**Hand-over note: caged mini quadcopter steered by hand**

I visited a toy importer that supplies a supermarket chain. They want an indoor mini quadcopter in a protective cage, with no remote control: a child tosses it up, it hovers, and it backs away from a hand. The chain reopens prices every January, so our aim is €8.50 ex works at 200,000 a year, with about 3% less asked each year after. Parts and processes are ours to choose.

What they need:

- **Shelf box:** the toy must fit 135 x 135 mm and 70 mm high, standing, with everything that sticks out.
- **Mass:** 55 g at most, ready to fly.
- **Flight:** at least 3.5 minutes of hover on a charge. It must still climb away from a hand when its single 3.7 V lithium cell is down to its nominal voltage.
- **Power:** the cell is changed by hand, without tools. It must also charge inside the toy, in two hours at most, from the USB lead they already pack: 5 V, keyed two-pole plug, 2.0 mm pitch.
- **Sensing:** it notices an open palm 15 cm away on any of its four sides, and one above it. It holds its height over a floor up to 1 m below.
- **Safety:** age 8 and up, to EN 71-1 and EN IEC 62115. A flat hand laid against it from any direction must not touch a turning blade. A blocked blade must stop all the motors at once.
- **Knocks:** it will hit walls and ceilings, and fall 1.5 m onto hard floors. Dry rooms only.
- **Looks:** a glowing top, and lights that tell front from back.

Returns are charged back to the importer, so a broken blade or a worn motor should be replaceable at their service desk with a small screwdriver.

The designer's answer:

**What the weight has to do**

I set a nominal mass of 42 g. The pieces come to more: 22 g of cage, guard, body and dome, 10.6 g of motors, 7 g of cell, 5.5 g of electronics, and 1 g each of propellers and screws make about 47 g. Wires bring it to an estimated 49 g, so I size the flight for that. Each rotor then carries 12 g, or 0.12 N. A fall from 1.5 m brings 0.049 x 9.81 x 1.5 = 0.7 J, which must go into plastic that bends.

**Four rotors inside 135 mm**

The rotor axes lie 29 mm from the centre in x and y, with 46 mm propellers. That leaves 12 mm between neighbouring tips and 3 mm to the nearest corner boss. The width over everything is 121.4 mm.

Ideal hover power goes with weight to the power 1.5, divided by diameter. Propellers of 36 mm would save about 3 g of cage and guard but still need about 1.16 times the power. That leaves 3.6 minutes, with almost nothing in hand over the 3.5 asked. Scaled up to fill the 135 mm, the toy takes 51 mm propellers, but cage and guard grow by 2 g, so only about 4% of the power is saved. The grid's spans would also bend a third more under the same load. I stay at 46 mm.

**Motors, and the cell that feeds them**

Brushless motors last longer, but each needs three half-bridges, 24 switches in all. Brushed coreless motors need one MOSFET each, and the price aim settles it. The motor is 7 x 16 mm with the propeller straight on its 1 mm shaft.

- Hover asks 0.64 mN m at 23,000 rpm, against 0.7 rated. That is under a tenth in hand on an estimated weight, so the motor's heat over a whole charge is to be tested.
- Full throttle asks about 1.0 mN m at 29,000 rpm, against a 1.4 peak.
- Thrust grows with speed squared, so a full cell gives (29/23)² = 1.6 times the weight. At 3.7 V I estimate 1.35.

The 250 mAh cell gives 0.9 x 0.25 / 3.2 A x 60 = 4.2 minutes. Its 30C rating allows 7.5 A, and full throttle takes 5.8 A. A blocked motor draws about 3.7 V / 0.85 ohm = 4.4 A. A shunt on the board shows this, and the controller is to stop all four motors within 20 ms. The cell carries its own protection board.

It lies flat under the flight board. On edge it would take 9.5 of the 14 mm between cell and board, where the plug and the wires' slack lie.

**One rim, not four rings**

A ring round each propeller, 50 mm across, takes 4 x 157 = 628 mm of wall. One rounded-square rim round all four takes about 420 mm, so I choose the rim.

It belongs to an upper cage with five rings and sixteen ribs, 0.85 mm thick, at least 6 mm above the blade tips. Four rings would leave gaps of about 9.5 mm, and a child's fingertip 8.6 mm thick would go through. Five leave 7.4 mm, and 8.2 mm in the corners, so it sinks in 2 to 3 mm and stops short of the blades. Eight ribs would leave each ring twice the span to bend. Below the rotors sits a guard of four arms, four spokes and strands only 0.7 mm wide, because it stands in the downwash. The two halves meet at four corner screws, and at an eye in the middle of each side that snaps over the guard's sensor holder.

**Seeing a hand**

A receiver on every side would need four receivers, each with three wires. I put an infrared emitter on each side instead and light them one at a time, so the one that is lit tells the side. Two 38 kHz receivers stand back to back under the dome, with their lenses above the cage's crown, and take the echo. I estimate 5 mW/m² from a palm at 150 mm, against at most 0.25 needed.

An upward emitter and a sensor watch for a hand above. The sensor's sleeve ends 0.1 mm under the dome, so light reflected inside the dome stays out. A further emitter and a third receiver look at the floor.

A lamp lights the clear dome. It looks the same from all sides, so blue lights at the nose and red at the tail shine through slots in the arm roots. They are soldered under the board's four ears, right over the slots.

**Holding the motors**

The body is two shells that meet at 28 mm height. Each can is pressed into a tube of the upper shell, between six ribs 0.2 mm tight on the diameter, up to a lip that takes the thrust. The lower shell centres its other end. There is 0.8 mm under the can, so a long one does not hold the seam open. The guard's 1 mm collar is clamped between tube and pod.

The charging socket stands 2.5 mm out of the belly. It can slide 2.6 mm inward, so a hard landing pushes it in and does not load its wires.

**Changing the cell by hand**

A screwed lid would be safer, but the brief asks for no tools. The door takes the whole tail end of the battery box with it and slides off toward the tail. A spring catch should hold it with about 7 N. The cell's plug and socket lie on the bay's roof and come out with the cell, where fingers can part them.

**Moulds for 200,000 a year**

Every plastic piece except the cell's film and foam gets a steel mould. All of these are polypropylene except the polycarbonate dome. ABS is stiffer, but at 1.05 against 0.90 g/cm³ it adds about 3.5 g. Walls are about 0.75 mm with 0.7 degrees of draft.

Slides cost money, so only cage and guard have them, four each, for the sideways eyes and ports. Elsewhere the mould halves shut on each other through the openings, along tall edges that lean 3 degrees. The board is etched and reflowed. Film and foam for the cell are die-cut.

**Wires, assembly and repair**

Motor leads run up a groove in each pod and through the hollow arm. Emitter leads lie in the spokes' channels. No wire crosses a rotor. All motor sockets have the same pins, and the motor's own hand sets its direction.

1. Put the tower with its lamps and receivers into the upper shell, plug in the board and screw it to the tower.
2. Screw on the guard with its emitters, then press the motors in through its collars.
3. Plug in the belly parts and screw on the lower shell.
4. Press on the propellers, then fit the cage with its dome.
5. Put in cell and door.

For a new propeller, four corner screws and four snaps free the cage. A motor needs four more screws, and unplugs.

**Check against the brief**

- **Size:** met, 121.4 x 121.4 x 62.4 mm against 135 x 135 x 70.
- **Mass:** 49 g estimated, of 55 allowed, without the guard's closer strands and the grid's deeper rings, to be weighed with them; it misses my own 42 g.
- **Hover time:** 4.2 minutes calculated, to be tested.
- **Climb at 3.7 V:** 1.35 times the weight estimated, to be tested.
- **Cell change without tools:** no screw holds door, cell or plug; whether a hand easily overcomes the catch's estimated 7 N, and later the second catch, is to be tested.
- **Charging:** missed until the key fits. The socket has the buyer's two poles and pitch, but the model's has no key, and I need one of the buyer's leads to match it; 0.25 Ah / 0.21 A = 1.2 hours plus the tapering end, to be tested.
- **Palm at the sides and above, floor to 1 m:** to be tested. I expect the floor echo to reach about 1.3 m.
- **Flat hand:** met for a hand that only rests on rim, grid or strands, as the blades stay 5 mm inside, 6 mm below and 10 mm above them; how far the thin rings bend under a pressing hand is to be tested.
- **Blocked blade:** to be tested.
- **EN 71-1 and EN IEC 62115:** missed on two counts, the underside and the door; the rest is to be tested. From above, the grid's gaps stop a child's finger; how far a push spreads the rings, and what the grid costs in thrust and hover time, is to be tested. The underside has gaps wider than 10 mm, so there a finger can reach a blade. Before release, the guard needs closer strands, tied together and carried out to the rim, so that a finger stops short and no strand takes a blow alone. To be worked out is how they climb from the guard at 28 mm to the rim at 40 mm, between spokes and arms that rise on different lines. They also stand in the downwash, and hover already asks 0.64 of the motor's rated 0.7 mN m, so their cost in mass, thrust and hover time needs a trial. The door opens with one push, and the laboratory may ask for a screw. Before release it needs a second catch, so that only two different movements made at once open it, still by hand. Its place and its release are to be worked out, as the present catch already lifts to about 0.1 mm under the cell. The model has neither the closer guard nor the second catch.
- **Fall of 1.5 m, walls and ceilings:** to be tested. Dome and rim should take them, but a single thin ring yields at a few newtons, so before release the grid needs rings deeper than 0.85 mm; how deep, and at what mass, is to be worked out.
- **Lights:** the dome's lamp is fitted, and so are two blue lights at the nose and two red ones at the tail; how brightly dome and slots glow is to be tested. The slots look down, and a standing child sees a toy at 1 m or lower from above, so whether the colours still tell front from back there is to be tested too. If not, the upper shell needs windows, with lights on the board's top.
- **Repair with a screwdriver:** four screws lay a blade open; whether its hub pulls off the shaft by hand, and a new one presses on without driving the can down, is to be tested. A motor can be reached and unplugged after four more screws, but whether the crushed ribs grip a second one is to be tested.
- **€8.50:** not costed, nor is the 3% less each year; both need quotes for parts and moulds. Brushed motors, two side receivers, few slides and one main plastic serve it.

design.py (build123d, millimetres) builds the pieces and their assembly, and ends with product, the parts list, where each made piece names the folder of its shop programs. Its other words: bodies: what moves as one, the first standing still; joins: how the copies of a body hold; joints: a tree, each at 0 in the pose drawn; after: joints that move first; holds_by: the pair that keeps a setting, or hand, or load; cables: drawn only; order: each copy with the way it comes from, and how far; show: about six seconds of the product at work; comes_out: pulls right out; limbs: a latch, tab or flap that bends as part of its piece; yearly: how many are made in a year; spec: the ratings, loads, sizes and flows of such a product; drives: what moves each axis; balances: it walks, flies, swims or balances; tolerances: datums, sizes and fits that matter, by piece. Part 1 of 3:

FILE: design.py
"""Caged, hand-steered mini quadcopter. It stands on its feet; +x is the nose (blue lights), -x the tail (red lights, battery door)."""

import math
from functools import cache

from build123d import *


# ---------------------------------------------------------------- sizes
WALL = 0.75
DRAFT = 0.7  # degrees
SHUT_OFF = 3  # degrees of lean on tall edges along which a mould's halves shut on each other
PLAY = 0.1
MOTOR_AT = 29  # rotor axes from the centre, in x and y
MOTOR_R = MOTOR_AT * math.sqrt(2)
DIAGONALS = (45, 135, 225, 315)
SIDES = (0, 90, 180, 270)
BLADE_ANGLES = (72, -10, 12, -38)

SCREW_D, SCREW_HEAD_D, SCREW_HEAD_H = 1.4, 2.7, 1.16
LONG_SCREW, SHORT_SCREW = 6, 4
PILOT_D, CLEAR_D, SEAT_D, BOSS_D = 1.1, 1.6, 3, 3
PEG_D = 1.4
SPIGOT_D, SPIGOT_L = 2.6, 0.8  # round the pilots of the guard's and the cage's screws
SHELL_SCREW_R, SHELL_SCREW_Z = 29.3, 24.2
GUARD_SCREW_R, GUARD_SCREW_Z = 47.8, 25.2
CAGE_SCREW_R, CAGE_SCREW_Z = 68.5, 37.3

# Body: two shells that meet at the seam
BODY_X, BODY_Y = 23, 20.3  # half sizes
BODY_BOTTOM, SEAM, BODY_TOP = 23, 28, 34.5
ARM_ROOT_R, ARM_ROOT_W, ARM_TIP_W = 20, 8.6, 5.4
FLANK_BLEND, END_BLEND = 10, 2.5
TOP_ROUND, BOTTOM_ROUND = 2.2, 1.2
SHOULDER = ((15, BODY_TOP), (21, 33.7), (28, 32.6), (46, 32.2))  # radius, height: the top falls toward the arms
SHELL_BOSS_Z = 25.2  # where the two shells' bosses meet
TUBE_D, TUBE_TOP, TUBE_LIP_D = 9, 37.3, 5.4
MOTOR_Z, MOTOR_BAND = 36.5, 2.9
CRUSH_RIBS, CRUSH, CRUSH_RIB_W, CRUSH_RELIEF = 6, 0.2, 0.7, 0.1  # seats grip by ribs: how many, how tight on the diameter, how wide, and the room between them
EAR_TOP = 32.6
POD_D, POD_BOTTOM, POD_CONE_Z = 9.9, 10, 14
MOTOR_SLACK = 0.8  # room under each can, so that one up to 16.5 long leaves the seam shut
LEAD_GROOVE_W, LEAD_GROOVE_DEPTH = 1.5, 0.15  # in each pod's wall, for the motor's leads
FOOT_D, FOOT_ROOT_D, FOOT_HOLE_D, FOOT_HOLE_DEPTH = 3.1, 4, 1.3, 7
LIGHT_R, LIGHT_SLOT_L, LIGHT_SLOT_W, LIGHT_SLOT_PITCH = 24.8, 3.2, 0.8, 1.55
ARM_SLOT_R, ARM_SLOT_L = 32.7, 1.8  # between each arm's screw and its pod

# Battery box and door
BELLY = 4
BOX_X, BOX_Y, BULGE_R = 21.3, 14.2, 19.5  # half sizes
DOOR_SEAM_X, DOOR_TIP_X, DOOR_NOTCH_X = -17.6, 14, 10
DOOR_Y, NOTCH_MOUTH_Y, NOTCH_ROOT_Y = 9.6, 5.8, 2.6  # half sizes
DOOR_GAP, DOOR_TRAVEL = 0.2, 36
FLOOR = BELLY + WALL
BAY_ROOF, LEDGE_X = 15.4, -19  # the body's floor reaches over the door's end as a ledge
ROOF_BARS, ROOF_BAR_W, SPINE_W, CELL_LIP = (-12.5, 6), 3, 7, 1.2
BAY_Y, BAY_FOOT_Y = 8.85, 10.7  # half sizes: the bay's walls overhang the door's edges as rails
CATCH_W, CATCH_T, CATCH_X, CATCH_DEPTH, CATCH_BRIDGE = 4.6, 1.65, 18.2, 0.7, 1.4
CATCH_PAD, CATCH_RUN = 0.8, 0.6  # height of the ridge and run of its back, which holds the door to about 7 N
CATCH_LIFT = 5.2  # degrees
LUG_W, LUG_L, TIP_LUG_Y, SEAM_LUG_Y = 2, 2.8, 7.4, 11.9
CELL_RIB_Y = 3.6
GRIP_X, GRIP_PITCH, GRIP_L, ARROW_X, ARROW_R, RELIEF = 2, 1.1, 10, 5.6, 2.2, 0.25
GRIP_SPOT_D = 2.2  # round spot amid the grip ribs
DISH_X, DISH_D, DISH_DEPTH = 13.4, 6, 0.45
LENS_AT, LENS_RING_D, LENS_RING_H = (-5.6, -14.6), 7, 0.3
PINHOLE_Y, PINHOLE_D = 16.5, 1.4
WELL_X, WELL_W, WELL_Y, WELL_TOP = 6.8, 7.4, 11.4, 8
CHARGE_Y, CHARGE_SEAT_Z = 13.7, 13.5  # the socket's back, as it hangs out of the belly
HOOK_W, HOOK_T, HOOK_BARB, HOOK_HEAD = 2.8, 1.1, 0.5, 1.5  # over the socket's back; the width is the root's
HOOK_Y, HOOK_ROOT_Z = CHARGE_Y - 0.2, WELL_TOP + WALL / 2  # clear of the box's curved wall

# Switch knob, on the nose wall
KNOB_W, KNOB_BOTTOM, KNOB_BACK, KNOB_FRONT = 3.4, 19, 21.8, 23.7
KNOB_WING_W, KNOB_WING_Z, KNOB_WING_FROM, KNOB_WING_TO, KNOB_PRESS = 8.2, 24, 20.55, 22.05, 0.06

# Upper cage
RIM_R, RIM_FLAT, RIM_CORNER = 60.5, 58.2, 70.5
RIM_CORNER_ROUND, RIM_WAIST_ROUND, RIM_BOTTOM = 14, 25, 40
CROWN_R, CROWN_TOP, CROWN_AT, CROWN_END = 56, 53.5, 38.6, 54  # the arc that the top is turned from; a cone follows it
GRID_T = 0.85
HUB_R, HUB_HOLE_R, HUB_Z = 14.6, 9.5, 48
RINGS = ((22.8, 1.7), (31.5, 1.2), (40.1, 1.2), (48.8, 1.6))  # radius, width; the gaps stop a child's fingertip
OUTER_RING_R, OUTER_RING_W = 58, 2.2
CROSS_RIB_W, DIAGONAL_RIB_W, BETWEEN_RIB_W = 1.8, 3.5, 1.2
WINDOW_FLAT, WINDOW_CORNER = 56.4, 66.2
BEAD, BEAD_H = 0.2, 1.2  # along the rim's lower edge
BEZEL_W, BEZEL_FROM, BEZEL_TO = 8.4, RIM_R - WALL, RIM_R + BEAD  # an eye under the middle of each side
RIM_SLOT_W, RIM_SLOT_H, RIM_SLOT_Z = 5.5, 0.8, 40.8  # over each eye
RIM_RIB_FROM, RIM_RIB_Y, RIM_RIB_T = 57, 1.6, 0.95

# Lower guard
STRAND_W, STRAND_H = 0.7, 1
GUARD_RINGS = (33, 50)
COLLAR_Z, COLLAR_BORE = SEAM - STRAND_H, 7.8
SPOKE_W, SPOKE_H, SPOKE_WALL = 4.2, 2, 0.7
STRIP_W, STRIP_TO = 6.4, 45  # flange along the spoke at -y
RAMP_FROM, RAMP_TO, RAMP_RISE = 49.5, 58.6, 7
POST_R, POST_D, POST_TOP, CABLE_GRIP = 45, 2.4, 35, 0.9
CLIP_R, CLIP_L, CLIP_W = 52.2, 1.7, 3.8  # window in each spoke's ramp
LOOP_R, LOOP_L, LOOP_W = 25.3, 2.2, 5.2  # window at the nose spoke's root
EYE_D, EYE_HOLE_D = 3.6, 1.3  # eye at the tail spoke's root
HOLDER_FROM, HOLDER_TO, HOLDER_D, PORT_Z, PORT_D, PORT_FROM = 55.2, BEZEL_FROM - PLAY, 7.3, 36, 4.6, 58
SNOUT_D, SNOUT_L = 6, 0.8  # each holder's end, which snaps into the cage's eye
TAB_W, TAB_T, TAB_TOP = 4.4, 1, 41.3  # on each holder, between the rim and its ribs
TOE_T, TOE_DROP = 0.8, 1.2  # at each spoke's root, behind the shell's wall
KEY_FROM, KEY_T, KEY_W, KEY_TOP = 35.2, 1.1, 4.4, 29.4  # on each collar, between the walls of the upper shell's arm
PIN_MARK_R, PIN_MARK_D, LEG_SEAM_R, MARK_DEPTH = 38, 1, 52.4, 0.12  # a dot under each spoke, a line across each leg
LEG_BOTTOM, LEG_ROOT_W, LEG_TIP_W, LEG_BEND_R = 23.5, 5, 3.5, 51
CORNER_D, CORNER_BOTTOM, CORNER_WAIST, CORNER_RISE = 4.4, 32, 36, 3

# Tower and dome
CAP_R, CAP_LEDGE_R, TOWER_R, TOWER_FOOT_Z = 16, 14.2, 11, 36
TOWER_TOP = HUB_Z - GRID_T
CAP_KEY_W = 3
GATE_ROOM = 0.6  # the key's way runs out this far past the cap's rim, a pocket for the vestige of the tower's gate
LAMP_AT, BEACON_AT, LAMP_COLLAR_H = (6.6, 75), (6.3, 225), 2  # radius, angle
SLEEVE_D, SLEEVE_TOP = 5.3, 61  # it ends 0.1 under the dome
RECEIVER_ANGLES, RECEIVER_R, RECEIVER_Z, CHEEK_Y, CHEEK_TOP = (135, 315), 5.6, 56.6, 3, 55.4
CHEEK_FRONT = RECEIVER_R + 0.6  # at the deck
CHEEK_RIB_W = 3  # it runs into the cradle's back wall
STOP_W, STOP_L = 2, 1.2  # at the root of the rib that reaches over each side receiver's head
DOME_R, DOME_WALL, DOME_RIM_R, DOME_RIM_H = 14.4, 1.05, 14.8, 1
FACET_ROWS = ((10, 24), (22, 24), (34, 20), (46, 18), (59, 12), (73, 6), (90, 1))  # elevation, count
DOME_BOSS_R = 12.4
DOME_BEVEL_W, DOME_BEVEL_H = 0.5, 0.3  # under the rim, where the cage's ribs rise from the hub
DOME_PILOT_D = 1.2  # PC takes a wider pilot than PP

# Propeller
PROP_Z, PROP_HUB_D, PROP_HUB_BELOW, PROP_HUB_ABOVE = 41, 3.9, 3.6, 4
PROP_PITCH, PROP_ROOT_ANGLE = 30, 31
BLADE = ((1, 2.6), (3, 3.9), (6, 5.9), (9, 7.2), (12, 7.7), (16, 6.9), (19, 5.6), (21.3, 3.9), (22.5, 2.4), (23, 1.2))  # radius, width in plan
BLADE_T, BLADE_EDGE, BLADE_CAMBER = 0.9, 0.6, 0.03
BLADE_NOSE = 0.08  # share of a blade's width over which its leading edge is rounded
PROP_BORE_D, PROP_BORE_TOL = 0.95, 0.03  # press fit on the 1 mm shaft, held by a ground core pin

# Bought parts
CAN_D, CAN_L, SHAFT_D, SHAFT_OUT, NOSE_D, LEAD_PITCH = 7, 16, 1, 5, 2.5, 1.6
CELL_L, CELL_W, CELL_T, CELL_X, CELL_Z = 31, 17, 7.5, 3.7, 7.4
CELL_TAIL = CELL_X - CELL_L / 2
RECEIVER_W, RECEIVER_H, RECEIVER_T, RECEIVER_LENS_D, RECEIVER_HEAD = 5, 6.95, 2.8, 4, 2.7  # Vishay Minicast; the head is the body above the lens's centre
RECEIVER_LEAD_X, RECEIVER_LEAD_L = -1.6, 1.5
FLOOR_RECEIVER_AT, FLOOR_RECEIVER_TURN = (15.55, -1.5), 98  # behind the hole in the belly, along the curved wall
CHARGE_W, CHARGE_T, CHARGE_L = 6.2, 3.4, 12
CHARGE_FLANGE_W, CHARGE_FLANGE_T, CHARGE_FLANGE_L = 5, 4.6, 1.2
CHARGE_HOLE_W = CHARGE_W + 0.36
LED5, LED3 = (5, 5.8, 8.6), (3, 3.8, 5.2)  # body, flange, height
LED_FLANGE_H, LED_LEG, LED_PITCH = 1, 2, 2.54
CHIP_LED = (2, 1.25, 0.8)  # length, width, height of the nose and tail lights
SHRINK_L, SHRINK_TAIL = 1.7, 2.8  # heat-shrink behind a rim emitter, and down its bent legs
SLIDE_SWITCH_L = 8.5  # body length along the travel
SLIDE_SWITCH_W = 3.7  # body width
SLIDE_SWITCH_H = 3.5  # body height, along the lever
SLIDE_SWITCH_TURN = 90  # 0: lever up from the board, 90: lever level with the board
SLIDE_SWITCH_MID = 1.85  # height of the body's middle above the board
SLIDE_SWITCH_LEVER = 2  # how far the lever stands out
SLIDE_SWITCH_LEVER_X = 2  # lever size along the travel
SLIDE_SWITCH_LEVER_Y = 1.5  # lever size across
SLIDE_SWITCH_TRAVEL = 2  # travel from one position to the next
SLIDE_SWITCH_WAYS = 2  # positions
SLIDE_SWITCH_PINS = [[-2.5, 0], [0, 0], [2.5, 0]]  # pins' places on the board, x and y
SLIDE_SWITCH_PEGS = []  # x of the frame's solder legs, if it has them
SLIDE_SWITCH_PIN = 0.6  # pin width
SWITCH_ROW = dict(pitch=SLIDE_SWITCH_PINS[2][0], hole=0.9)
FINE = dict(pitch=1.25, margin=3, thick=3.2, high=4.2, back=1.15, pin=0.3, hole=0.5, grip=1.2)  # Molex PicoBlade 53047
POWER = dict(pitch=2, margin=4.1, thick=3.4, high=12, hole=1, grip=7)  # BT2.0 on leads
FLAT = dict(pitch=1.2, margin=3, front=2.52, back=1.98, high=1.4, wall=0.5, floor=0.35, mated=1.55)  # Molex Pico-EZmate 78171 and 78172
PLUG_DEPTH, PLUG_SQUEEZE, BELLY_POLES, TOWER_POLES = 3, 0.04, 5, 9
CELL_PLUG_X = -13.5  # the back of the cell's plug, which lies with its socket on the bay's roof

# Film on the cell and foam at its end
FILM_L, FILM_W, FILM_T, FILM_ROUND = CELL_L - 3, CELL_W - 0.5, 0.1, 1.5
PAD_W, PAD_H, PAD_T, PAD_ROUND = CELL_W - 3, CELL_T - 1.5, 2, 1  # the nose wall squeezes the foam by a good quarter; drawn at its free thickness

# Flight board
BOARD_X, BOARD_Y, BOARD_T, BOARD_Z = 20.4, 15.6, 0.8, 29
BOARD_EAR_R, BOARD_EAR_W = 26.4, 4
BOARD_SCREWS = ((4.9, 13.5), (-4.9, -13.5))
BOARD_PEGS = ((-6.5, 13.6), (6.5, -13.6))
BOARD_RESTS, REST_D = ((18.8, -2.2), (-18.8, -2.2)), 1.8  # behind the switch and the belly's socket
BOARD_TOP = BOARD_Z + BOARD_T
SWITCH_AT, LEVER_Z = (18.6, -7.4), BOARD_Z - SLIDE_SWITCH_MID
MOTOR_SOCKET_R, SENSOR_SOCKET_RS = 16.2, (7.6, 12.4) * 2
CELL_PADS_AT, BELLY_SOCKET_AT, CHARGE_SOCKET_AT, TOWER_SOCKET_AT = (-18, 6.3), (-16.6, -6.4), (15.2, 6.2), (0, -4.5)


# ---------------------------------------------------------------- helpers
def polar(r, angle, z=0):
    return (r * math.cos(math.radians(angle)), r * math.sin(math.radians(angle)), z)


def lean(height, angle=DRAFT):
    """What a drafted wall loses over that height."""
    return height * math.tan(math.radians(angle))


def drafted(outline, z0, z1, angle=DRAFT):
    """The outline lies at z0 and narrows by the draft toward z1, upward or downward."""
    with BuildPart() as prism:
        extrude(outline.moved(Location((0, 0, z0))), abs(z1 - z0), dir=(0, 0, z1 - z0))
        draft([f for f in prism.faces() if abs(f.normal_at().Z) < 0.5], Plane.XY.offset(z0), math.copysign(angle, z1 - z0))
    return prism.part


def disc(d, x=0, y=0):
    with BuildSketch() as outline:
        with Locations((x, y)):
            Circle(d / 2)
    return outline.sketch


def patch(x0, x1, y0, y1):
    with BuildSketch() as outline:
        with Locations(((x0 + x1) / 2, (y0 + y1) / 2)):
            Rectangle(abs(x1 - x0), abs(y1 - y0))
    return outline.sketch


def slab(x0, x1, y0, y1, z0, z1):
    with BuildPart() as block:
        with Locations(((x0 + x1) / 2, (y0 + y1) / 2, (z0 + z1) / 2)):
            Box(abs(x1 - x0), abs(y1 - y0), abs(z1 - z0))
    return block.part


def rod(d, z0, z1, x=0, y=0):
    with BuildPart() as pin:
        with Locations((x, y, (z0 + z1) / 2)):
            Cylinder(d / 2, abs(z1 - z0))
    return pin.part


def across(points, width, y=0):
    """A side view (x, z), extruded to that width about y."""
    with BuildPart() as bar:
        with BuildSketch(Plane.XZ.offset(-y)):
            with BuildLine():
                Polyline(*points, close=True)
            make_face()
        extrude(amount=width / 2, both=True)
    return bar.part


def along(points, x0, x1):
    """An end view (y, z), extruded from x0 to x1."""
    with BuildPart() as bar:
        with BuildSketch(Plane.YZ.offset(x0)):
            with BuildLine():
                Polyline(*points, close=True)
            make_face()
        extrude(amount=x1 - x0, dir=(1, 0, 0))
    return bar.part


def behind_shut_off(x, z, bottom, top, width, back=-BODY_X - 2):
    """The room at -x of a face through x, z that leans back by the shut-off angle as it rises."""
    return across([(back, bottom), (x + lean(z - bottom, SHUT_OFF), bottom), (x - lean(top - z, SHUT_OFF), top), (back, top)], width)


def turned(points, x=0, y=0):
    """A half section (r, z), revolved about the upright at x, y."""
    with BuildPart() as body:
        with BuildSketch(Plane.XZ):
            with BuildLine():
                Polyline(*points, close=True)
            make_face()
        revolve(axis=Axis.Z)
    return body.part.moved(Location((x, y, 0)))


def pilot(z0, z1, x=0, y=0, d=PILOT_D):
    """Pilot hole of a tapping screw that enters at z0: a lead-in, a straight band, then draft."""
    way = math.copysign(1, z1 - z0)
    band = z0 + 2 * SCREW_D * way
    return turned([(0, z0), (SCREW_D / 2, z0), (d / 2, z0 + 0.25 * way), (d / 2, band), (d / 2 - lean(abs(z1 - band)), z1), (0, z1)], x, y)


def spigot(z, x):
    """It hangs from the face at z."""
    return turned([(0, z), (SPIGOT_D / 2, z), (SPIGOT_D / 2, z - SPIGOT_L + 0.3), (SPIGOT_D / 2 - 0.3, z - SPIGOT_L), (0, z - SPIGOT_L)], x)


def spigot_cup(z, x):
    r, floor = SPIGOT_D / 2 + PLAY, z - SPIGOT_L - PLAY
    return turned([(0, z), (r + 0.3, z), (r, z - 0.3), (r, floor), (0, floor)], x)


def at_port(part):
    """Lays a part's z axis along the port at +x."""
    return part.moved(Location((0, 0, PORT_Z), (0, 90, 0)))


def around(part, angles):
    return [part.rotate(Axis.Z, a) for a in angles]


def ribbed_seat(d, z0, z1, band, x=0, y=0):
    """A drafted bore for a round part that enters at z0; ribs with a lead-in grip it, and are straight over the band at the far end."""
    way, grip, free = math.copysign(1, z1 - z0), (d - CRUSH) / 2, d / 2 + CRUSH_RELIEF
    mouth, entry = free + lean(abs(z1 - z0)), grip + lean(abs(z1 - z0) - 0.5 - band)
    with BuildPart() as seat:
        add(turned([(0, z0), (mouth, z0), (free, z1), (0, z1)]))
        add(around(drafted(patch(grip - 0.4, d, -CRUSH_RIB_W / 2, CRUSH_RIB_W / 2), z1, z0), [(k + 0.5) * 360 / CRUSH_RIBS for k in range(CRUSH_RIBS)]), mode=Mode.SUBTRACT)
        add(turned([(0, z0), (mouth - 0.05, z0), (entry, z0 + 0.5 * way), (grip, z1 - band * way), (grip, z1), (0, z1)]))
    return seat.part.moved(Location((x, y, 0)))


# ---------------------------------------------------------------- upper cage
def rim_outline(inset=0):
    with BuildSketch() as outline:
        Rectangle(2 * (RIM_FLAT - inset), 2 * (RIM_FLAT - inset))
        Rectangle(2 * (RIM_CORNER - inset), 2 * (RIM_CORNER - inset), rotation=45, mode=Mode.INTERSECT)
        fillet(outline.vertices(), RIM_CORNER_ROUND - inset)
        Circle(RIM_R - inset)
        fillet([v for v in outline.vertices() if abs(math.hypot(v.X, v.Y) - RIM_R + inset) < 1e-3 and min(abs(v.X), abs(v.Y)) > 1], RIM_WAIST_ROUND + inset)
    return outline.sketch


def crown(drop=0):
    """All that lies under the cage's top face, lowered by drop."""
    height = lambda r: CROWN_TOP - CROWN_R + math.sqrt(CROWN_R**2 - (r - CROWN_AT) ** 2) - drop
    start = CROWN_AT - math.sqrt(CROWN_R**2 - (HUB_Z - CROWN_TOP + CROWN_R) ** 2)
    end, base = RIM_CORNER + 4, RIM_BOTTOM - 5
    edge = height(CROWN_END) - (end - CROWN_END) * math.tan(math.asin((CROWN_END - CROWN_AT) / CROWN_R))
    with BuildPart() as body:
        with BuildSketch(Plane.XZ):
            with BuildLine():
                ThreePointArc((start, height(start)), (CROWN_AT, height(CROWN_AT)), (CROWN_END, height(CROWN_END)))
                Polyline((CROWN_END, height(CROWN_END)), (end, edge), (end, base), (0, base), (0, height(start)), (start, height(start)))
            make_face()
        revolve(axis=Axis.Z)
    return body.part


def cage_windows():
    with BuildSketch() as corners:
        Rectangle(2 * WINDOW_FLAT, 2 * WINDOW_FLAT)
        Rectangle(2 * WINDOW_CORNER, 2 * WINDOW_CORNER, rotation=45, mode=Mode.INTERSECT)
        fillet(corners.vertices(), 5)
        Circle(OUTER_RING_R + OUTER_RING_W / 2, mode=Mode.SUBTRACT)
        with PolarLocations(0, 2, 45, 180):
            Rectangle(2 * RIM_CORNER, DIAGONAL_RIB_W, mode=Mode.SUBTRACT)
        fillet([v for v in corners.vertices() if abs(abs(v.X) - abs(v.Y)) < DIAGONAL_RIB_W or math.hypot(v.X, v.Y) < RIM_R], 0.6)
    with BuildSketch() as windows:
        Circle(OUTER_RING_R - OUTER_RING_W / 2)
        for r, width in reversed(RINGS):
            Circle(r + width / 2, mode=Mode.SUBTRACT)
            Circle(r - width / 2)
        Circle(HUB_R, mode=Mode.SUBTRACT)
        for angle, width in ((0, CROSS_RIB_W), (22.5, BETWEEN_RIB_W), (45, DIAGONAL_RIB_W), (67.5, BETWEEN_RIB_W)):
            with PolarLocations(0, 2, angle, 180):
                Rectangle(2 * RIM_CORNER, width, mode=Mode.SUBTRACT)
        fillet(windows.vertices(), 1.1)
        add(corners.sketch)
        Circle(HUB_HOLE_R)
    return windows.sketch


def bezel():
    """The plate of an eye, which hangs from the rim."""
    half = BEZEL_W / 2
    with BuildPart() as plate:
        with BuildSketch(Plane.YZ.offset(BEZEL_FROM)):
            with BuildLine():
                ThreePointArc((-half + 0.05, PORT_Z), (0, PORT_Z - half), (half - 0.05, PORT_Z))
                Polyline((half - 0.05, PORT_Z), (half + 0.05, RIM_BOTTOM), (-half - 0.05, RIM_BOTTOM), (-half + 0.05, PORT_Z))
            make_face()
        extrude(amount=BEZEL_TO - BEZEL_FROM)
        add(drafted(patch(BEZEL_FROM, BEZEL_TO, -BEZEL_W, BEZEL_W), RIM_BOTTOM, PORT_Z - BEZEL_W), mode=Mode.INTERSECT)
    return plate.part


def bezel_openings():
    """The eye's hole, and the slot in the rim over it."""
    start, end = BEZEL_FROM - 0.4, BEZEL_TO + 1
    return [at_port(rod(SNOUT_D + 2 * PLAY, start, end)), slab(start, end, -RIM_SLOT_W / 2, RIM_SLOT_W / 2, RIM_SLOT_Z - RIM_SLOT_H / 2, RIM_SLOT_Z + RIM_SLOT_H / 2)]


@cache
def make_cage():
    with BuildPart() as cage:
        add(drafted(rim_outline(), RIM_BOTTOM, CROWN_TOP + 1))
        add(crown(), mode=Mode.INTERSECT)
        fillet([e for e in cage.edges() if all(math.hypot(v.X, v.Y) > RIM_FLAT and v.Z > RIM_BOTTOM + 1 for v in e.vertices())], 0.7)
        add(drafted(rim_outline(-BEAD), RIM_BOTTOM, RIM_BOTTOM + BEAD_H))
        add(drafted(rim_outline(WALL), RIM_BOTTOM, CROWN_TOP + 1) & crown(GRID_T), mode=Mode.SUBTRACT)
        extrude(cage_windows(), CROWN_TOP + 1, mode=Mode.SUBTRACT)
        # corner bosses, and a pair of ribs at each side, notched for the holder's tab
        bosses = around(drafted(disc(BOSS_D + 0.3, CAGE_SCREW_R + 0.1), RIM_BOTTOM + 8, RIM_BOTTOM), DIAGONALS)
        notch = slab(HOLDER_TO - TAB_T - 2 * PLAY, RIM_R, -TAB_W, TAB_W, RIM_BOTTOM - 1, TAB_TOP + 0.3)
        pair = [drafted(patch(RIM_RIB_FROM, RIM_R - 0.4, y - RIM_RIB_T / 2, y + RIM_RIB_T / 2), CROWN_TOP - 3, RIM_BOTTOM) - notch for y in (-RIM_RIB_Y, RIM_RIB_Y)]
        add(Compound(bosses + [rib for one in pair for rib in around(one, SIDES)]) & crown(GRID_T / 2))
        add(around(spigot(RIM_BOTTOM, CAGE_SCREW_R), DIAGONALS))
        add(around(pilot(RIM_BOTTOM - SPIGOT_L, CAGE_SCREW_Z + LONG_SCREW + 0.5, CAGE_SCREW_R), DIAGONALS), mode=Mode.SUBTRACT)
        add(around(bezel(), SIDES))
        add([hole for opening in bezel_openings() for hole in around(opening, SIDES)], mode=Mode.SUBTRACT)
        add(around(rod(CLEAR_D, HUB_Z - 2, HUB_Z + 1, DOME_BOSS_R), DIAGONALS), mode=Mode.SUBTRACT)
    return cage.part


# ---------------------------------------------------------------- lower guard
SPOKE_BOTTOM = SEAM - SPOKE_H
RAMP_SLOPE = RAMP_RISE / (RAMP_TO - RAMP_FROM)
RAMP_THICK = math.hypot(1, RAMP_SLOPE)  # height of a unit wall on the ramp


def spoke_side(start, low, high, end=RAMP_TO):
    """Side view of the layer between two heights above a spoke's underside."""
    def line(h):
        knee = RAMP_FROM - h * (RAMP_THICK - 1) / RAMP_SLOPE
        return [(start, SPOKE_BOTTOM + h), (knee, SPOKE_BOTTOM + h), (end, SPOKE_BOTTOM + h + (end - knee) * RAMP_SLOPE)]
    return line(low) + line(high)[::-1]


def sensor_holder():
    """A tube for a rim emitter. The cage's eye rides down the slope of its snout and snaps over it."""
    half, top, tip = HOLDER_D / 2, PORT_Z + SNOUT_D / 2, HOLDER_TO + SNOUT_L
    inset, face = lean(half + 1), HOLDER_TO - PLAY
    with BuildPart() as holder:
        add(at_port(rod(HOLDER_D, HOLDER_FROM, HOLDER_TO)))
        add(across([(HOLDER_FROM, PORT_Z), (HOLDER_FROM + inset, PORT_Z - half - 1), (HOLDER_TO - inset, PORT_Z - half - 1), (HOLDER_TO, PORT_Z),
                    (HOLDER_TO - inset, PORT_Z + half + 1), (HOLDER_FROM + inset, PORT_Z + half + 1)], 2 * HOLDER_D), mode=Mode.INTERSECT)
        add(at_port(rod(SNOUT_D, HOLDER_TO - 1, tip)) - across([(HOLDER_TO, top + 0.1), (tip + 0.1, top + 0.1), (tip + 0.1, top - 1.5)], HOLDER_D))
        add(across([(face - TAB_T, PORT_Z + 2), (face, PORT_Z + 2), (face, TAB_TOP - 0.6), (face - 0.25, TAB_TOP), (face - TAB_T + 0.25, TAB_TOP), (face - TAB_T, TAB_TOP - 0.6)], TAB_W))
    return holder.part


def port_pin(length):
    """The room in a holder: six ribs that grip the emitter, and the port in front of it."""
    mouth, end = PORT_D / 2, PORT_FROM + length
    with BuildPart() as pin:
        add(ribbed_seat(LED3[0], PORT_FROM, HOLDER_FROM - 0.2, PORT_FROM - HOLDER_FROM - 0.6))
        add(turned([(0, PORT_FROM), (mouth, PORT_FROM), (mouth + lean(length), end), (0, end)]))
    return at_port(pin.part)


def leg_side(bottom, bend, tip_z, rise=0):
    """All that lies above a line that runs level, then sweeps up to the corner post."""
    tip = CAGE_SCREW_R - SEAT_D / 2
    with BuildPart() as above:
        with BuildSketch(Plane.XZ):
            with BuildLine():
                TangentArc((bend, bottom), (tip, tip_z), tangent=(1, 0))
                Polyline((tip, tip_z), (RIM_CORNER + 0.5, tip_z + rise), (RIM_CORNER + 0.5, CROWN_TOP), (MOTOR_R, CROWN_TOP), (MOTOR_R, bottom), (bend, bottom))
            make_face()
        extrude(amount=LEG_ROOT_W, both=True)
    return above.part


def leg_plan(start, end, inset=0):
    half = lambda r: (LEG_ROOT_W + (LEG_TIP_W - LEG_ROOT_W) * (r - GUARD_SCREW_R) / (CAGE_SCREW_R - GUARD_SCREW_R)) / 2 - inset
    with BuildSketch() as plan:
        Polygon((start, -half(start)), (end, -half(end)), (end, half(end)), (start, half(start)), align=None)
    return plan.sketch


def guard_leg():
    """A channel that sweeps from the pod up to the cage's corner, with its post."""
    tip = CAGE_SCREW_R - SEAT_D / 2
    with BuildPart() as leg:
        add(drafted(leg_plan(MOTOR_R + 2, tip - 0.2), CORNER_WAIST + 1, LEG_BOTTOM - 1))
        add(leg_side(LEG_BOTTOM, LEG_BEND_R, CORNER_BOTTOM), mode=Mode.INTERSECT)
        underside = [f for f in leg.faces() if f.normal_at().Z < -0.5]
        fillet([e for f in underside for e in f.edges() if abs(e.center().Y) > 1], 0.9)
        add(leg_side(SEAM, LEG_BEND_R + 2, CORNER_WAIST), mode=Mode.SUBTRACT)
        channel = drafted(leg_plan(LEG_BEND_R, tip - 1, WALL), CORNER_WAIST + 1, LEG_BOTTOM - 1)
        add(channel & leg_side(LEG_BOTTOM + WALL, LEG_BEND_R, CORNER_BOTTOM + 2 * WALL), mode=Mode.SUBTRACT)
        add(drafted(disc(CORNER_D, CAGE_SCREW_R), CORNER_WAIST, CORNER_BOTTOM - 0.2) & leg_side(LEG_BOTTOM, LEG_BEND_R - 2, CORNER_BOTTOM + 0.1, CORNER_RISE))
        add(drafted(disc(CORNER_D, CAGE_SCREW_R), CORNER_WAIST, RIM_BOTTOM))
        add(drafted(disc(SEAT_D + 0.05, CAGE_SCREW_R), CORNER_BOTTOM - 1, CAGE_SCREW_Z), mode=Mode.SUBTRACT)
        with BuildSketch(Plane.XY.offset(GUARD_SCREW_Z)):
            SlotCenterPoint((GUARD_SCREW_R - 3, 0), (GUARD_SCREW_R, 0), SEAT_D)
        extrude(amount=-3, mode=Mode.SUBTRACT)
        add([rod(CLEAR_D, CAGE_SCREW_Z, RIM_BOTTOM, CAGE_SCREW_R), spigot_cup(RIM_BOTTOM, CAGE_SCREW_R)], mode=Mode.SUBTRACT)
        add(slab(LEG_SEAM_R - 0.2, LEG_SEAM_R + 0.2, -LEG_ROOT_W, LEG_ROOT_W, BELLY, LEG_BOTTOM + 2 * MARK_DEPTH), mode=Mode.SUBTRACT)
    return leg.part


def guard_spoke(wall):
    """A spoke with its ramp, and a toe that hooks behind the shell's wall at that radius."""
    start, heel, low = wall - PLAY - TOE_T, wall - PLAY, SPOKE_BOTTOM - TOE_DROP
    with BuildPart() as spoke:
        add(across(spoke_side(start, 0, SPOKE_H), SPOKE_W))
        add(across(spoke_side(start, 0, SPOKE_H), CLIP_W + 2 * SPOKE_WALL) & slab(CLIP_R - CLIP_L / 2 - WALL, CLIP_R + CLIP_L / 2 + WALL, -5, 5, BELLY, RIM_BOTTOM))
        add(across([(start, SPOKE_BOTTOM), (start, low), (heel - 0.3, low), (heel, low + 0.5), (heel, SPOKE_BOTTOM)], SPOKE_W))
        add(rod(PIN_MARK_D, SPOKE_BOTTOM, SPOKE_BOTTOM + MARK_DEPTH, PIN_MARK_R), mode=Mode.SUBTRACT)
    return spoke.part


def collar_key():
    """With the spigot at the leg's screw, it clocks the leg before the screw is driven."""
    half = KEY_W / 2
    with BuildPart() as key:
        add(along([(-half, COLLAR_Z), (half, COLLAR_Z), (half, KEY_TOP - 0.7), (half - 0.5, KEY_TOP), (0.5 - half, KEY_TOP), (-half, KEY_TOP - 0.7)], KEY_FROM, KEY_FROM + KEY_T))
        add(slab(KEY_FROM, MOTOR_R - COLLAR_BORE / 2 - 0.2, -half, half, COLLAR_Z, SEAM))
    return key.part


def guard_strands():
    with BuildSketch() as strands:
        with PolarLocations(MOTOR_AT, 4):
            Rectangle(STRAND_W, 2 * math.sqrt(GUARD_RINGS[1] ** 2 - MOTOR_AT**2))
        for r in GUARD_RINGS:
            add(disc(2 * r + STRAND_W) - disc(2 * r - STRAND_W))
    return strands.sketch


@cache
def make_guard():
    inner = SPOKE_W / 2 - SPOKE_WALL
    starts = (BODY_X - WALL, BODY_Y - WALL) * 2
    with BuildPart() as guard:
        extrude(guard_strands().moved(Location((0, 0, SEAM - STRAND_H))), STRAND_H)
        add(around(guard_leg(), DIAGONALS))
        # a collar round each motor, clamped between pod and tube
        add(around(drafted(disc(POD_D + 3 * PLAY, MOTOR_R), LEG_BOTTOM - 1, COLLAR_Z), DIAGONALS), mode=Mode.SUBTRACT)
        add(around(rod(POD_D, COLLAR_Z, SEAM, MOTOR_R), DIAGONALS))
        add(around(rod(COLLAR_BORE, COLLAR_Z, SEAM, MOTOR_R), DIAGONALS), mode=Mode.SUBTRACT)
        add(around(collar_key(), DIAGONALS))
        add(around(rod(CLEAR_D, GUARD_SCREW_Z, SEAM, GUARD_SCREW_R) + spigot_cup(SEAM, GUARD_SCREW_R), DIAGONALS), mode=Mode.SUBTRACT)
        add([guard_spoke(start).rotate(Axis.Z, a) for start, a in zip(starts, SIDES)])
        add(slab(-STRIP_W / 2, STRIP_W / 2, -STRIP_TO, -BODY_Y - 2 * PLAY, SEAM - SPOKE_WALL, SEAM))
        # loop at the nose spoke's root, eye at the tail spoke's
        with BuildSketch(Plane.XY.offset(SPOKE_BOTTOM)):
            with Locations((LOOP_R, 0)):
                RectangleRounded(LOOP_L + 2 * SPOKE_WALL, LOOP_W + 2 * SPOKE_WALL, 1.2)
            with Locations((-LOOP_R, inner)):
                Circle(EYE_D / 2)
        extrude(amount=SPOKE_H)
        with BuildSketch(Plane.XY.offset(SPOKE_BOTTOM)):
            with Locations((LOOP_R, 0)):
                RectangleRounded(LOOP_L, LOOP_W, 0.5)
            with Locations((-LOOP_R, inner - 0.3)):
                Circle(EYE_HOLE_D / 2)
        extrude(amount=SPOKE_H, mode=Mode.SUBTRACT)
        add(around(across(spoke_side(0.5 * BODY_Y, SPOKE_WALL, SPOKE_H + 1, HOLDER_FROM), 2 * inner), SIDES), mode=Mode.SUBTRACT)
        add(around(drafted(patch(CLIP_R - CLIP_L / 2, CLIP_R + CLIP_L / 2, -CLIP_W / 2, CLIP_W / 2), PORT_Z, SPOKE_BOTTOM), SIDES), mode=Mode.SUBTRACT)
        add(around(sensor_holder(), SIDES))
        add(around(port_pin(BEZEL_TO - PORT_FROM), SIDES), mode=Mode.SUBTRACT)
        # a post and a fin keep the emitter's two leads in each channel, and a nub pinches them there
        post = rod(POST_D, SPOKE_BOTTOM, SEAM, POST_R, inner + 0.2) + drafted(disc(POST_D, POST_R, inner + 0.2), SEAM, POST_TOP)
        fin = drafted(patch(POST_R - 1, POST_R + 1, -SPOKE_W / 2, 0.2 - inner), SPOKE_BOTTOM + SPOKE_WALL, POST_TOP - 1.5)
        nub = slab(POST_R - 0.5, POST_R + 0.5, -inner, inner + 0.2 - POST_D / 2 - CABLE_GRIP, SPOKE_BOTTOM + SPOKE_WALL, SEAM)
        add(around(post, SIDES) + around(fin, SIDES) + around(nub, SIDES))
    return guard.part


# ---------------------------------------------------------------- shells
def body_outline(inset=0):
    with BuildSketch() as outline:
        with PolarLocations(0, 4, 45):
            Polygon((ARM_ROOT_R, inset - ARM_ROOT_W / 2), (MOTOR_R, inset - ARM_TIP_W / 2), (MOTOR_R, ARM_TIP_W / 2 - inset), (ARM_ROOT_R, ARM_ROOT_W / 2 - inset), align=None)
        Rectangle(2 * (BODY_X - inset), 2 * (BODY_Y - inset))
        fillet([v for v in outline.vertices() if abs(abs(v.Y) - BODY_Y + inset) < 1e-6], FLANK_BLEND + inset)
        fillet([v for v in outline.vertices() if abs(abs(v.X) - BODY_X + inset) < 1e-6], END_BLEND + inset)
    return outline.sketch


@cache
def upper_body(inset=0):
    """The body above the seam; with an inset, the room in it."""
    top = [(r, z - inset) for r, z in SHOULDER]
    with BuildPart() as body:
        with BuildSketch(Plane.XZ):
            with BuildLine():
                Spline(*top, tangents=((1, 0), (1, 0)))
                Polyline(top[-1], (top[-1][0], BODY_BOTTOM), (0, BODY_BOTTOM), (0, top[0][1]), top[0])
            make_face()
        revolve(axis=Axis.Z)
        add(drafted(body_outline(inset), SEAM, BODY_TOP + 1), mode=Mode.INTERSECT)
        rim = lambda e: all(v.Z > SEAM + 1 and math.hypot(v.X, v.Y) > CAP_R for v in e.vertices()) and math.hypot(e.center().X, e.center().Y) < MOTOR_R - 1
        fillet([e for e in body.edges() if rim(e)], TOP_ROUND - inset)
    return body.part


def lower_body(inset=0):
    """The body below the seam, without box and pods; with an inset, the room in it."""
    with BuildPart() as body:
        add(drafted(body_outline(inset), SEAM, BODY_BOTTOM + inset))
        fillet([e for e in body.faces().sort_by(Axis.Z)[0].edges() if math.hypot(e.center().X, e.center().Y) < MOTOR_R - 1], BOTTOM_ROUND - inset)
    return body.part


@cache
def make_upper_shell():
    ceiling, way_end, way_half = BODY_TOP - WALL, CAP_R + GATE_ROOM, CAP_KEY_W / 2 + PLAY
    with BuildPart() as shell:
        add(upper_body())
        add(upper_body(WALL), mode=Mode.SUBTRACT)
        # motor tubes, each with an ear for the guard's screw
        with BuildPart(mode=Mode.PRIVATE) as tube:
            add(drafted(disc(TUBE_D, MOTOR_R), SEAM, TUBE_TOP))
            fillet(tube.edges().sort_by(Axis.Z)[-1], 0.6)
            add(drafted(disc(BOSS_D + 0.2, GUARD_SCREW_R), SEAM, EAR_TOP))
            add(drafted(patch(MOTOR_R, GUARD_SCREW_R, -0.6, 0.6), SEAM, EAR_TOP))
            add(spigot(SEAM, GUARD_SCREW_R))
        add(around(tube.part, DIAGONALS))
        add(around(ribbed_seat(CAN_D, SEAM, MOTOR_Z, MOTOR_BAND, MOTOR_R), DIAGONALS), mode=Mode.SUBTRACT)
        add(around(drafted(disc(TUBE_LIP_D, MOTOR_R), MOTOR_Z, TUBE_TOP), DIAGONALS), mode=Mode.SUBTRACT)
        add(around(pilot(SEAM - SPIGOT_L, GUARD_SCREW_Z + LONG_SCREW + 0.6, GUARD_SCREW_R), DIAGONALS), mode=Mode.SUBTRACT)
        # bosses for the lower shell
        add(around(drafted(disc(BOSS_D + 0.2, SHELL_SCREW_R), SHOULDER[2][1] - 0.65, SHELL_BOSS_Z), DIAGONALS))
        add(around(pilot(SHELL_BOSS_Z, SHOULDER[2][1] - 1.2, SHELL_SCREW_R), DIAGONALS), mode=Mode.SUBTRACT)
        # rebate for the tower's cap, with ways for its key and its two bosses, and the board's posts under it
        add(rod(2 * (CAP_R + WALL + PLAY), ceiling - WALL, ceiling + 0.3))
        add(slab(CAP_R, way_end + WALL, -way_half - WALL, way_half + WALL, ceiling - WALL, ceiling + 0.3))
        add([drafted(disc(BOSS_D + 0.1, x, y), ceiling, BOARD_TOP) for x, y in BOARD_PEGS])
        add([drafted(disc(REST_D, x, y), ceiling - 0.1, BOARD_TOP) for x, y in BOARD_RESTS])
        posts = [rod(BOSS_D + 0.1, ceiling - WALL, ceiling, x, y) for x, y in BOARD_PEGS]
        add(rod(2 * CAP_LEDGE_R, ceiling - WALL, ceiling) - posts, mode=Mode.SUBTRACT)
        add(rod(2 * (CAP_R + PLAY), ceiling, BODY_TOP), mode=Mode.SUBTRACT)
        add(slab(0, way_end, -way_half, way_half, ceiling - WALL, BODY_TOP), mode=Mode.SUBTRACT)
        add([rod(BOSS_D + 0.1 + 3 * PLAY, ceiling - WALL, ceiling, x, y) for x, y in BOARD_SCREWS], mode=Mode.SUBTRACT)
        tip = BOARD_Z - 0.6
        add([turned([(0, BOARD_TOP), (PEG_D / 2, BOARD_TOP), (PEG_D / 2, tip + 0.3), (PEG_D / 2 - 0.3, tip), (0, tip)], x, y) for x, y in BOARD_PEGS])
    return shell.part


def box_outline(inset=0):
    """The battery box where it leaves the body; it narrows to BOX_X, BOX_Y and BULGE_R at the belly."""
    grow = lean(BODY_BOTTOM + WALL - BELLY) - inset
    with BuildSketch() as outline:
        RectangleRounded(2 * (BOX_X + grow), 2 * (BOX_Y + grow), 1.4 + grow)
        Circle(BULGE_R + grow)
        fillet([v for v in outline.vertices() if abs(math.hypot(v.X, v.Y) - BULGE_R - grow) < 1e-6 and abs(v.Y) > 1], 3 - grow)
    return outline.sketch


def battery_box(inset=0):
    with BuildPart() as box:
        add(drafted(box_outline(inset), BODY_BOTTOM + WALL, BELLY + inset))
        if not inset:
            fillet(box.faces().sort_by(Axis.Z)[0].edges(), 0.7)
    return box.part


def door_tongue(gap=0):
    """The door's flat part, with the notch at its tip; gap takes it in from the opening."""
    with BuildSketch() as tongue:
        side = [(-BOX_X + WALL / 2, DOOR_Y - gap), (DOOR_TIP_X - gap, DOOR_Y - gap), (DOOR_TIP_X - gap, NOTCH_MOUTH_Y + gap / 2), (DOOR_NOTCH_X - gap, NOTCH_ROOT_Y + gap / 2)]
        Polygon(*[(x, -y) for x, y in side], *side[::-1], align=None)
    return tongue.sketch


def box_end(gap=0):
    """The tail end of the battery box, which belongs to the door."""
    # up the box's flanks the seam leans toward the tail
    return behind_shut_off(DOOR_SEAM_X - gap, BELLY, 0, BODY_BOTTOM - gap, 2 * BOX_Y + 2)


def pod(inset=0):
    """A motor pod; with an inset, the room in it, where the leads pass beside the can."""
    top, low = POD_D / 2 - inset, POD_D / 2 - lean(SEAM - POD_CONE_Z) - inset
    with BuildPart() as cup:
        with BuildSketch(Plane.XZ):
            with BuildLine():
                Polyline((FOOT_ROOT_D / 2 + 0.4 - inset / 2, POD_BOTTOM + inset), (0, POD_BOTTOM + inset), (0, SEAM), (top, SEAM), (low, POD_CONE_Z))
                TangentArc((low, POD_CONE_Z), (FOOT_ROOT_D / 2 + 0.4 - inset / 2, POD_BOTTOM + inset), tangent=(-0.05, -1))
            make_face()
        revolve(axis=Axis.Z)
    return cup.part.moved(Location((MOTOR_R, 0, 0)))


def seam_notches():
    """Ways through the lower shell's rim: for the guard's spokes, inner ring and collars, and for the switch's knob."""
    half = SPOKE_W / 2 + PLAY
    spokes = [slab(r - 1.5, r + 0.5, -half, half, SPOKE_BOTTOM - PLAY, SEAM).rotate(Axis.Z, a) for r, a in zip((BODY_X, BODY_Y) * 2, SIDES)]
    ring = rod(2 * GUARD_RINGS[0] + STRAND_W + 3 * PLAY, SEAM - STRAND_H - PLAY, SEAM) - rod(2 * GUARD_RINGS[0] - STRAND_W - 3 * PLAY, BELLY, SEAM)
    taper = lean(SEAM - BODY_BOTTOM, SHUT_OFF)
    slot = (KNOB_W + SLIDE_SWITCH_TRAVEL) / 2 + 2 * PLAY + taper
    knob = drafted(patch(KNOB_BACK - 0.15 - taper, BODY_X + 1, SWITCH_AT[1] - slot, SWITCH_AT[1] + slot), SEAM, BODY_BOTTOM - 0.2, SHUT_OFF)
    return [*spokes, ring, *around(rod(POD_D + 2 * PLAY, COLLAR_Z, SEAM, MOTOR_R), DIAGONALS), knob]


def well(inset=0, bottom=BELLY - 1):
    """The recess in the belly round the charging socket; a negative inset gives its walls."""
    return drafted(patch(WELL_X - WELL_W / 2 + inset, WELL_X + WELL_W / 2 - inset, WELL_Y + inset, BULGE_R + 2), bottom, WELL_TOP - inset)


def bay(inset=0):
    """The cell's bay with walls and roof; with an inset, the room in it."""
    half = BAY_Y + WALL - inset
    return drafted(patch(-BOX_X, DOOR_TIP_X + 2 * inset, -half, half), BELLY, BAY_ROOF + WALL - inset)


def led_seat(led, z, x, y, way):
    """Seat of a leaded lamp whose flange bears at z; way is where the lamp points."""
    depth = led[2] - LED_FLANGE_H + PLAY
    return ribbed_seat(led[0], z, z + way * depth, depth - 1, x, y)


def crush_rib(x, y0, y1, z0, z1, width=CRUSH_RIB_W):
    """A rib from y0 whose edge at y1 grips what enters at z0, with a lead-in."""
    up, out = math.copysign(1, z1 - z0), math.copysign(1, y1 - y0)
    return along([(y0, z0), (y1 - 0.3 * out, z0), (y1, z0 + 0.6 * up), (y1, z1), (y0, z1)], x - width / 2, x + width / 2)


FLOOR_EMITTER_Z = BELLY + LED5[2] - LED_FLANGE_H - LENS_RING_H + PLAY
FLOOR_RECEIVER_Z = FLOOR + RECEIVER_LENS_D / 2 + PLAY
FLOOR_RECEIVER_PLAN = Rot(0, 0, FLOOR_RECEIVER_TURN) * Location(FLOOR_RECEIVER_AT, -90)  # its head lies toward +x
CHARGE_LEDGE_Z = CHARGE_SEAT_Z - CHARGE_FLANGE_L
HOOK_CATCH_Z = BELLY + CHARGE_L + PLAY  # the socket's back meets the barbs once its mouth has gone into the belly


def floor_receiver_seat():
    """A dark chamber round the lens, and four ribs that grip the body."""
    half, tail, top = RECEIVER_W / 2 + CRUSH_RELIEF, RECEIVER_HEAD - RECEIVER_H, FLOOR_RECEIVER_Z + RECEIVER_T - 0.2
    with BuildPart() as seat:
        add(drafted(patch(tail + 0.1, RECEIVER_HEAD + 0.2 + WALL, -half - WALL - 0.1, half + 2), FLOOR - 0.2, top))
        add(drafted(patch(tail - 0.05, RECEIVER_HEAD + 0.2, -half - 0.05, half + 0.05), top, FLOOR_RECEIVER_Z), mode=Mode.SUBTRACT)
        add(drafted(patch(tail + 1.1, RECEIVER_HEAD - 0.5, 0.2 - half, half - 0.2), FLOOR_RECEIVER_Z, FLOOR - 0.2), mode=Mode.SUBTRACT)
        add([crush_rib(x, s * (half + 0.3), s * (RECEIVER_W - CRUSH) / 2, top, FLOOR_RECEIVER_Z) for x in (tail + 0.6, RECEIVER_HEAD - 0.15) for s in (1, -1)])
    return seat.part.moved(FLOOR_RECEIVER_PLAN) & battery_box(WALL / 2)


def hook_taper():
    """The charging socket's hooks narrow from root to barb."""
    return drafted(patch(0, BOX_X, HOOK_Y - HOOK_W / 2, HOOK_Y + HOOK_W / 2), HOOK_ROOT_Z, HOOK_CATCH_Z + HOOK_HEAD + 1, SHUT_OFF)


def charging_seat():
    """The socket goes in from inside. Its flange lies on four ribs, which take the plug's pull; two hooks over its back take the push.
    Between them it slides into the belly, so that it gives way to the floor in a hard landing."""
    root, room_x, room_y, catch = HOOK_ROOT_Z, CHARGE_W / 2 + PLAY, CHARGE_T / 2 + 0.05, HOOK_CATCH_Z
    with BuildPart() as seat:
        for s, wall_y in ((1, BULGE_R), (-1, BAY_Y + WALL / 2)):
            add([drafted(patch(x - 0.4, x + 0.4, CHARGE_Y + s * room_y, wall_y), root, CHARGE_LEDGE_Z) for x in (WELL_X - 1.5, WELL_X + 1.5)])
            side = [(room_x + 0.08, root), (room_x + HOOK_T + 0.08, root), (room_x + HOOK_T - 0.02, catch + HOOK_HEAD), (room_x + 0.3, catch + HOOK_HEAD),
                    (room_x - PLAY - HOOK_BARB, catch + 0.3), (room_x - PLAY - HOOK_BARB, catch), (room_x, catch)]
            add(across([(WELL_X + s * x, z) for x, z in side], 2 * HOOK_W, HOOK_Y) & hook_taper())
        add(battery_box(WALL / 2), mode=Mode.INTERSECT)
    return seat.part

@cache
def make_lower_shell():
    with BuildPart() as shell:
        add(lower_body())
        add(battery_box())
        add(around(pod(), DIAGONALS))
        add([lower_body(WALL), battery_box(WALL) - slab(-BODY_X, LEDGE_X, -BOX_Y, BOX_Y, BODY_BOTTOM, SEAM)], mode=Mode.SUBTRACT)
        add(around(pod(WALL), DIAGONALS), mode=Mode.SUBTRACT)
        groove = drafted(disc(POD_D - 2 * (WALL - LEAD_GROOVE_DEPTH), MOTOR_R), SEAM, POD_CONE_Z + 1) & slab(0, MOTOR_R, -LEAD_GROOVE_W / 2, LEAD_GROOVE_W / 2, 0, SEAM)
        add(around(groove, DIAGONALS), mode=Mode.SUBTRACT)
        # feet, and three ribs in each pod that centre the motor's lower end, and catch it if a knock drives it down
        foot = turned([(FOOT_HOLE_D / 2 + lean(FOOT_HOLE_DEPTH), 0), (FOOT_D / 2 - 0.2, 0), (FOOT_D / 2, 0.3), (FOOT_ROOT_D / 2, POD_BOTTOM),
                       (0, POD_BOTTOM), (0, FOOT_HOLE_DEPTH), (FOOT_HOLE_D / 2, FOOT_HOLE_DEPTH)], MOTOR_R)
        add(around(foot, DIAGONALS))
        stand, hug = MOTOR_Z - CAN_L - MOTOR_SLACK, CAN_D / 2 + 0.02
        rib = drafted(patch(CAN_D / 2 - 0.8, POD_D / 2, -0.55, 0.55), POD_BOTTOM, stand + 3.3)
        rib -= turned([(0, stand), (hug, stand), (hug, stand + 2.5), (hug + 0.5, stand + 3.3), (0, stand + 3.3)])
        ribs = Compound([r.moved(Location((MOTOR_R, 0, 0))) for r in around(rib, (0, 110, -110))]) & pod(WALL / 2)
        add(around(ribs, DIAGONALS))
        # the cell's bay: two walls, whose feet are the door's rails, and two bars over the cell, with a spine between them that keeps the plug off the pouch
        with BuildPart(mode=Mode.PRIVATE) as frame:
            add(bay())
            add(slab(-BOX_X, DOOR_TIP_X, -BAY_FOOT_Y, BAY_FOOT_Y, BELLY + WALL / 2, FLOOR + PLAY + WALL))
            add(bay(WALL), mode=Mode.SUBTRACT)
            add(behind_shut_off(DOOR_TIP_X, BELLY, BELLY, SEAM, 2 * BOX_Y), mode=Mode.INTERSECT)
            bars = [slab(x - ROOF_BAR_W / 2, x + ROOF_BAR_W / 2, -BOX_Y, BOX_Y, BELLY, SEAM) for x in ROOF_BARS]
            roof_y = BAY_Y - lean(BAY_ROOF - BELLY - WALL / 2)
            spine = slab(*ROOF_BARS, -SPINE_W / 2, SPINE_W / 2, BELLY, SEAM)
            add(slab(-BODY_X, BODY_X, -roof_y, roof_y, BAY_ROOF - 1, SEAM) - bars - spine, mode=Mode.SUBTRACT)
        add(frame.part)
        add(drafted(door_tongue(), BELLY, FLOOR + PLAY), mode=Mode.SUBTRACT)
        add(across([(DOOR_SEAM_X - 1, FLOOR), (DOOR_SEAM_X + 1.5, FLOOR), (DOOR_SEAM_X - 1, FLOOR + 0.7)], 2 * (DOOR_Y - 0.05)), mode=Mode.SUBTRACT)  # the rails' lead-in
        # the foam presses the cell's tail against this lip, so the door bears none of it
        add(slab(CELL_TAIL - 0.9, CELL_TAIL, -BAY_Y - 0.1, BAY_Y + 0.1, CELL_Z + CELL_T - CELL_LIP, BAY_ROOF + WALL / 2))
        add(box_end(), mode=Mode.SUBTRACT)
        # ridge for the door's catch, with the thumb's dish under it
        add(across([(DOOR_NOTCH_X, FLOOR), (DOOR_NOTCH_X + 1.6, FLOOR + CATCH_PAD), (CATCH_X - CATCH_RUN, FLOOR + CATCH_PAD), (CATCH_X, FLOOR)], 2 * NOTCH_ROOT_Y))
        dish_r = (DISH_D**2 / 4 + DISH_DEPTH**2) / (2 * DISH_DEPTH)
        with Locations((DISH_X, 0, BELLY + DISH_DEPTH - dish_r)):
            Sphere(dish_r, rotation=(90, 0, 0), mode=Mode.SUBTRACT)
        # well for the charging socket
        add(well(-WALL, BELLY + WALL / 2) & battery_box(WALL / 2))
        add(slab(WELL_X - WELL_W / 2, WELL_X + WELL_W / 2, BAY_Y + WALL / 2, WELL_Y, FLOOR + WALL / 2, WELL_TOP + WALL))
        add(charging_seat())
        add(well(), mode=Mode.SUBTRACT)
        add(slab(WELL_X - CHARGE_HOLE_W / 2, WELL_X + CHARGE_HOLE_W / 2, CHARGE_Y - CHARGE_T / 2 - 0.05, CHARGE_Y + CHARGE_T / 2 + 0.05, WELL_TOP - 1, WELL_TOP + WALL), mode=Mode.SUBTRACT)
        # tube for the floor emitter, seat for its receiver, and an air hole opposite the receiver's
        add(rod(LENS_RING_D, BELLY - LENS_RING_H, FLOOR - 0.1, *LENS_AT))
        with BuildSketch(mode=Mode.PRIVATE) as plan:
            with Locations(Location(LENS_AT, math.degrees(math.atan2(LENS_AT[1], LENS_AT[0])))):
                Circle(LED5[0] / 2 + WALL + 0.25)
                Rectangle(LED5[0], LED5[0] + 2 * WALL + 0.5, align=(Align.MIN, Align.CENTER))
        add(drafted(plan.sketch, FLOOR - 0.2, FLOOR_EMITTER_Z) & battery_box(WALL / 2))
        add(led_seat(LED5, FLOOR_EMITTER_Z, *LENS_AT, -1), mode=Mode.SUBTRACT)
        add(floor_receiver_seat() - well())
        add([rod(PINHOLE_D, BELLY, FLOOR, 0, y) for y in (PINHOLE_Y, -PINHOLE_Y)], mode=Mode.SUBTRACT)
        # screw seats with a cup for the upper shell's boss, and three light slots and a short one in each arm
        cup, rim = BOSS_D / 2 + PLAY, SHELL_BOSS_Z + 0.6
        add(around(rod(2 * cup + 2 * WALL, BODY_BOTTOM + 0.5, rim, SHELL_SCREW_R), DIAGONALS))
        seat = turned([(0, BODY_BOTTOM), (SEAT_D / 2, BODY_BOTTOM), (SEAT_D / 2, SHELL_SCREW_Z), (CLEAR_D / 2, SHELL_SCREW_Z), (CLEAR_D / 2, SHELL_BOSS_Z),
                       (cup, SHELL_BOSS_Z), (cup + 0.05, rim), (0, rim)], SHELL_SCREW_R)
        add(around(seat, DIAGONALS), mode=Mode.SUBTRACT)
        with BuildSketch(Plane.XY.offset(BODY_BOTTOM)):
            with PolarLocations(LIGHT_R, 4, 45):
                with GridLocations(0, LIGHT_SLOT_PITCH, 1, 3):
                    SlotOverall(LIGHT_SLOT_L, LIGHT_SLOT_W)
            with PolarLocations(ARM_SLOT_R, 4, 45):
                SlotOverall(ARM_SLOT_L, LIGHT_SLOT_W)
        extrude(amount=WALL, mode=Mode.SUBTRACT)
        add(seam_notches(), mode=Mode.SUBTRACT)
    return shell.part


CATCH_Z = FLOOR + CATCH_PAD + PLAY  # underside of the catch's arm
CATCH_ROOT = DOOR_NOTCH_X - DOOR_GAP
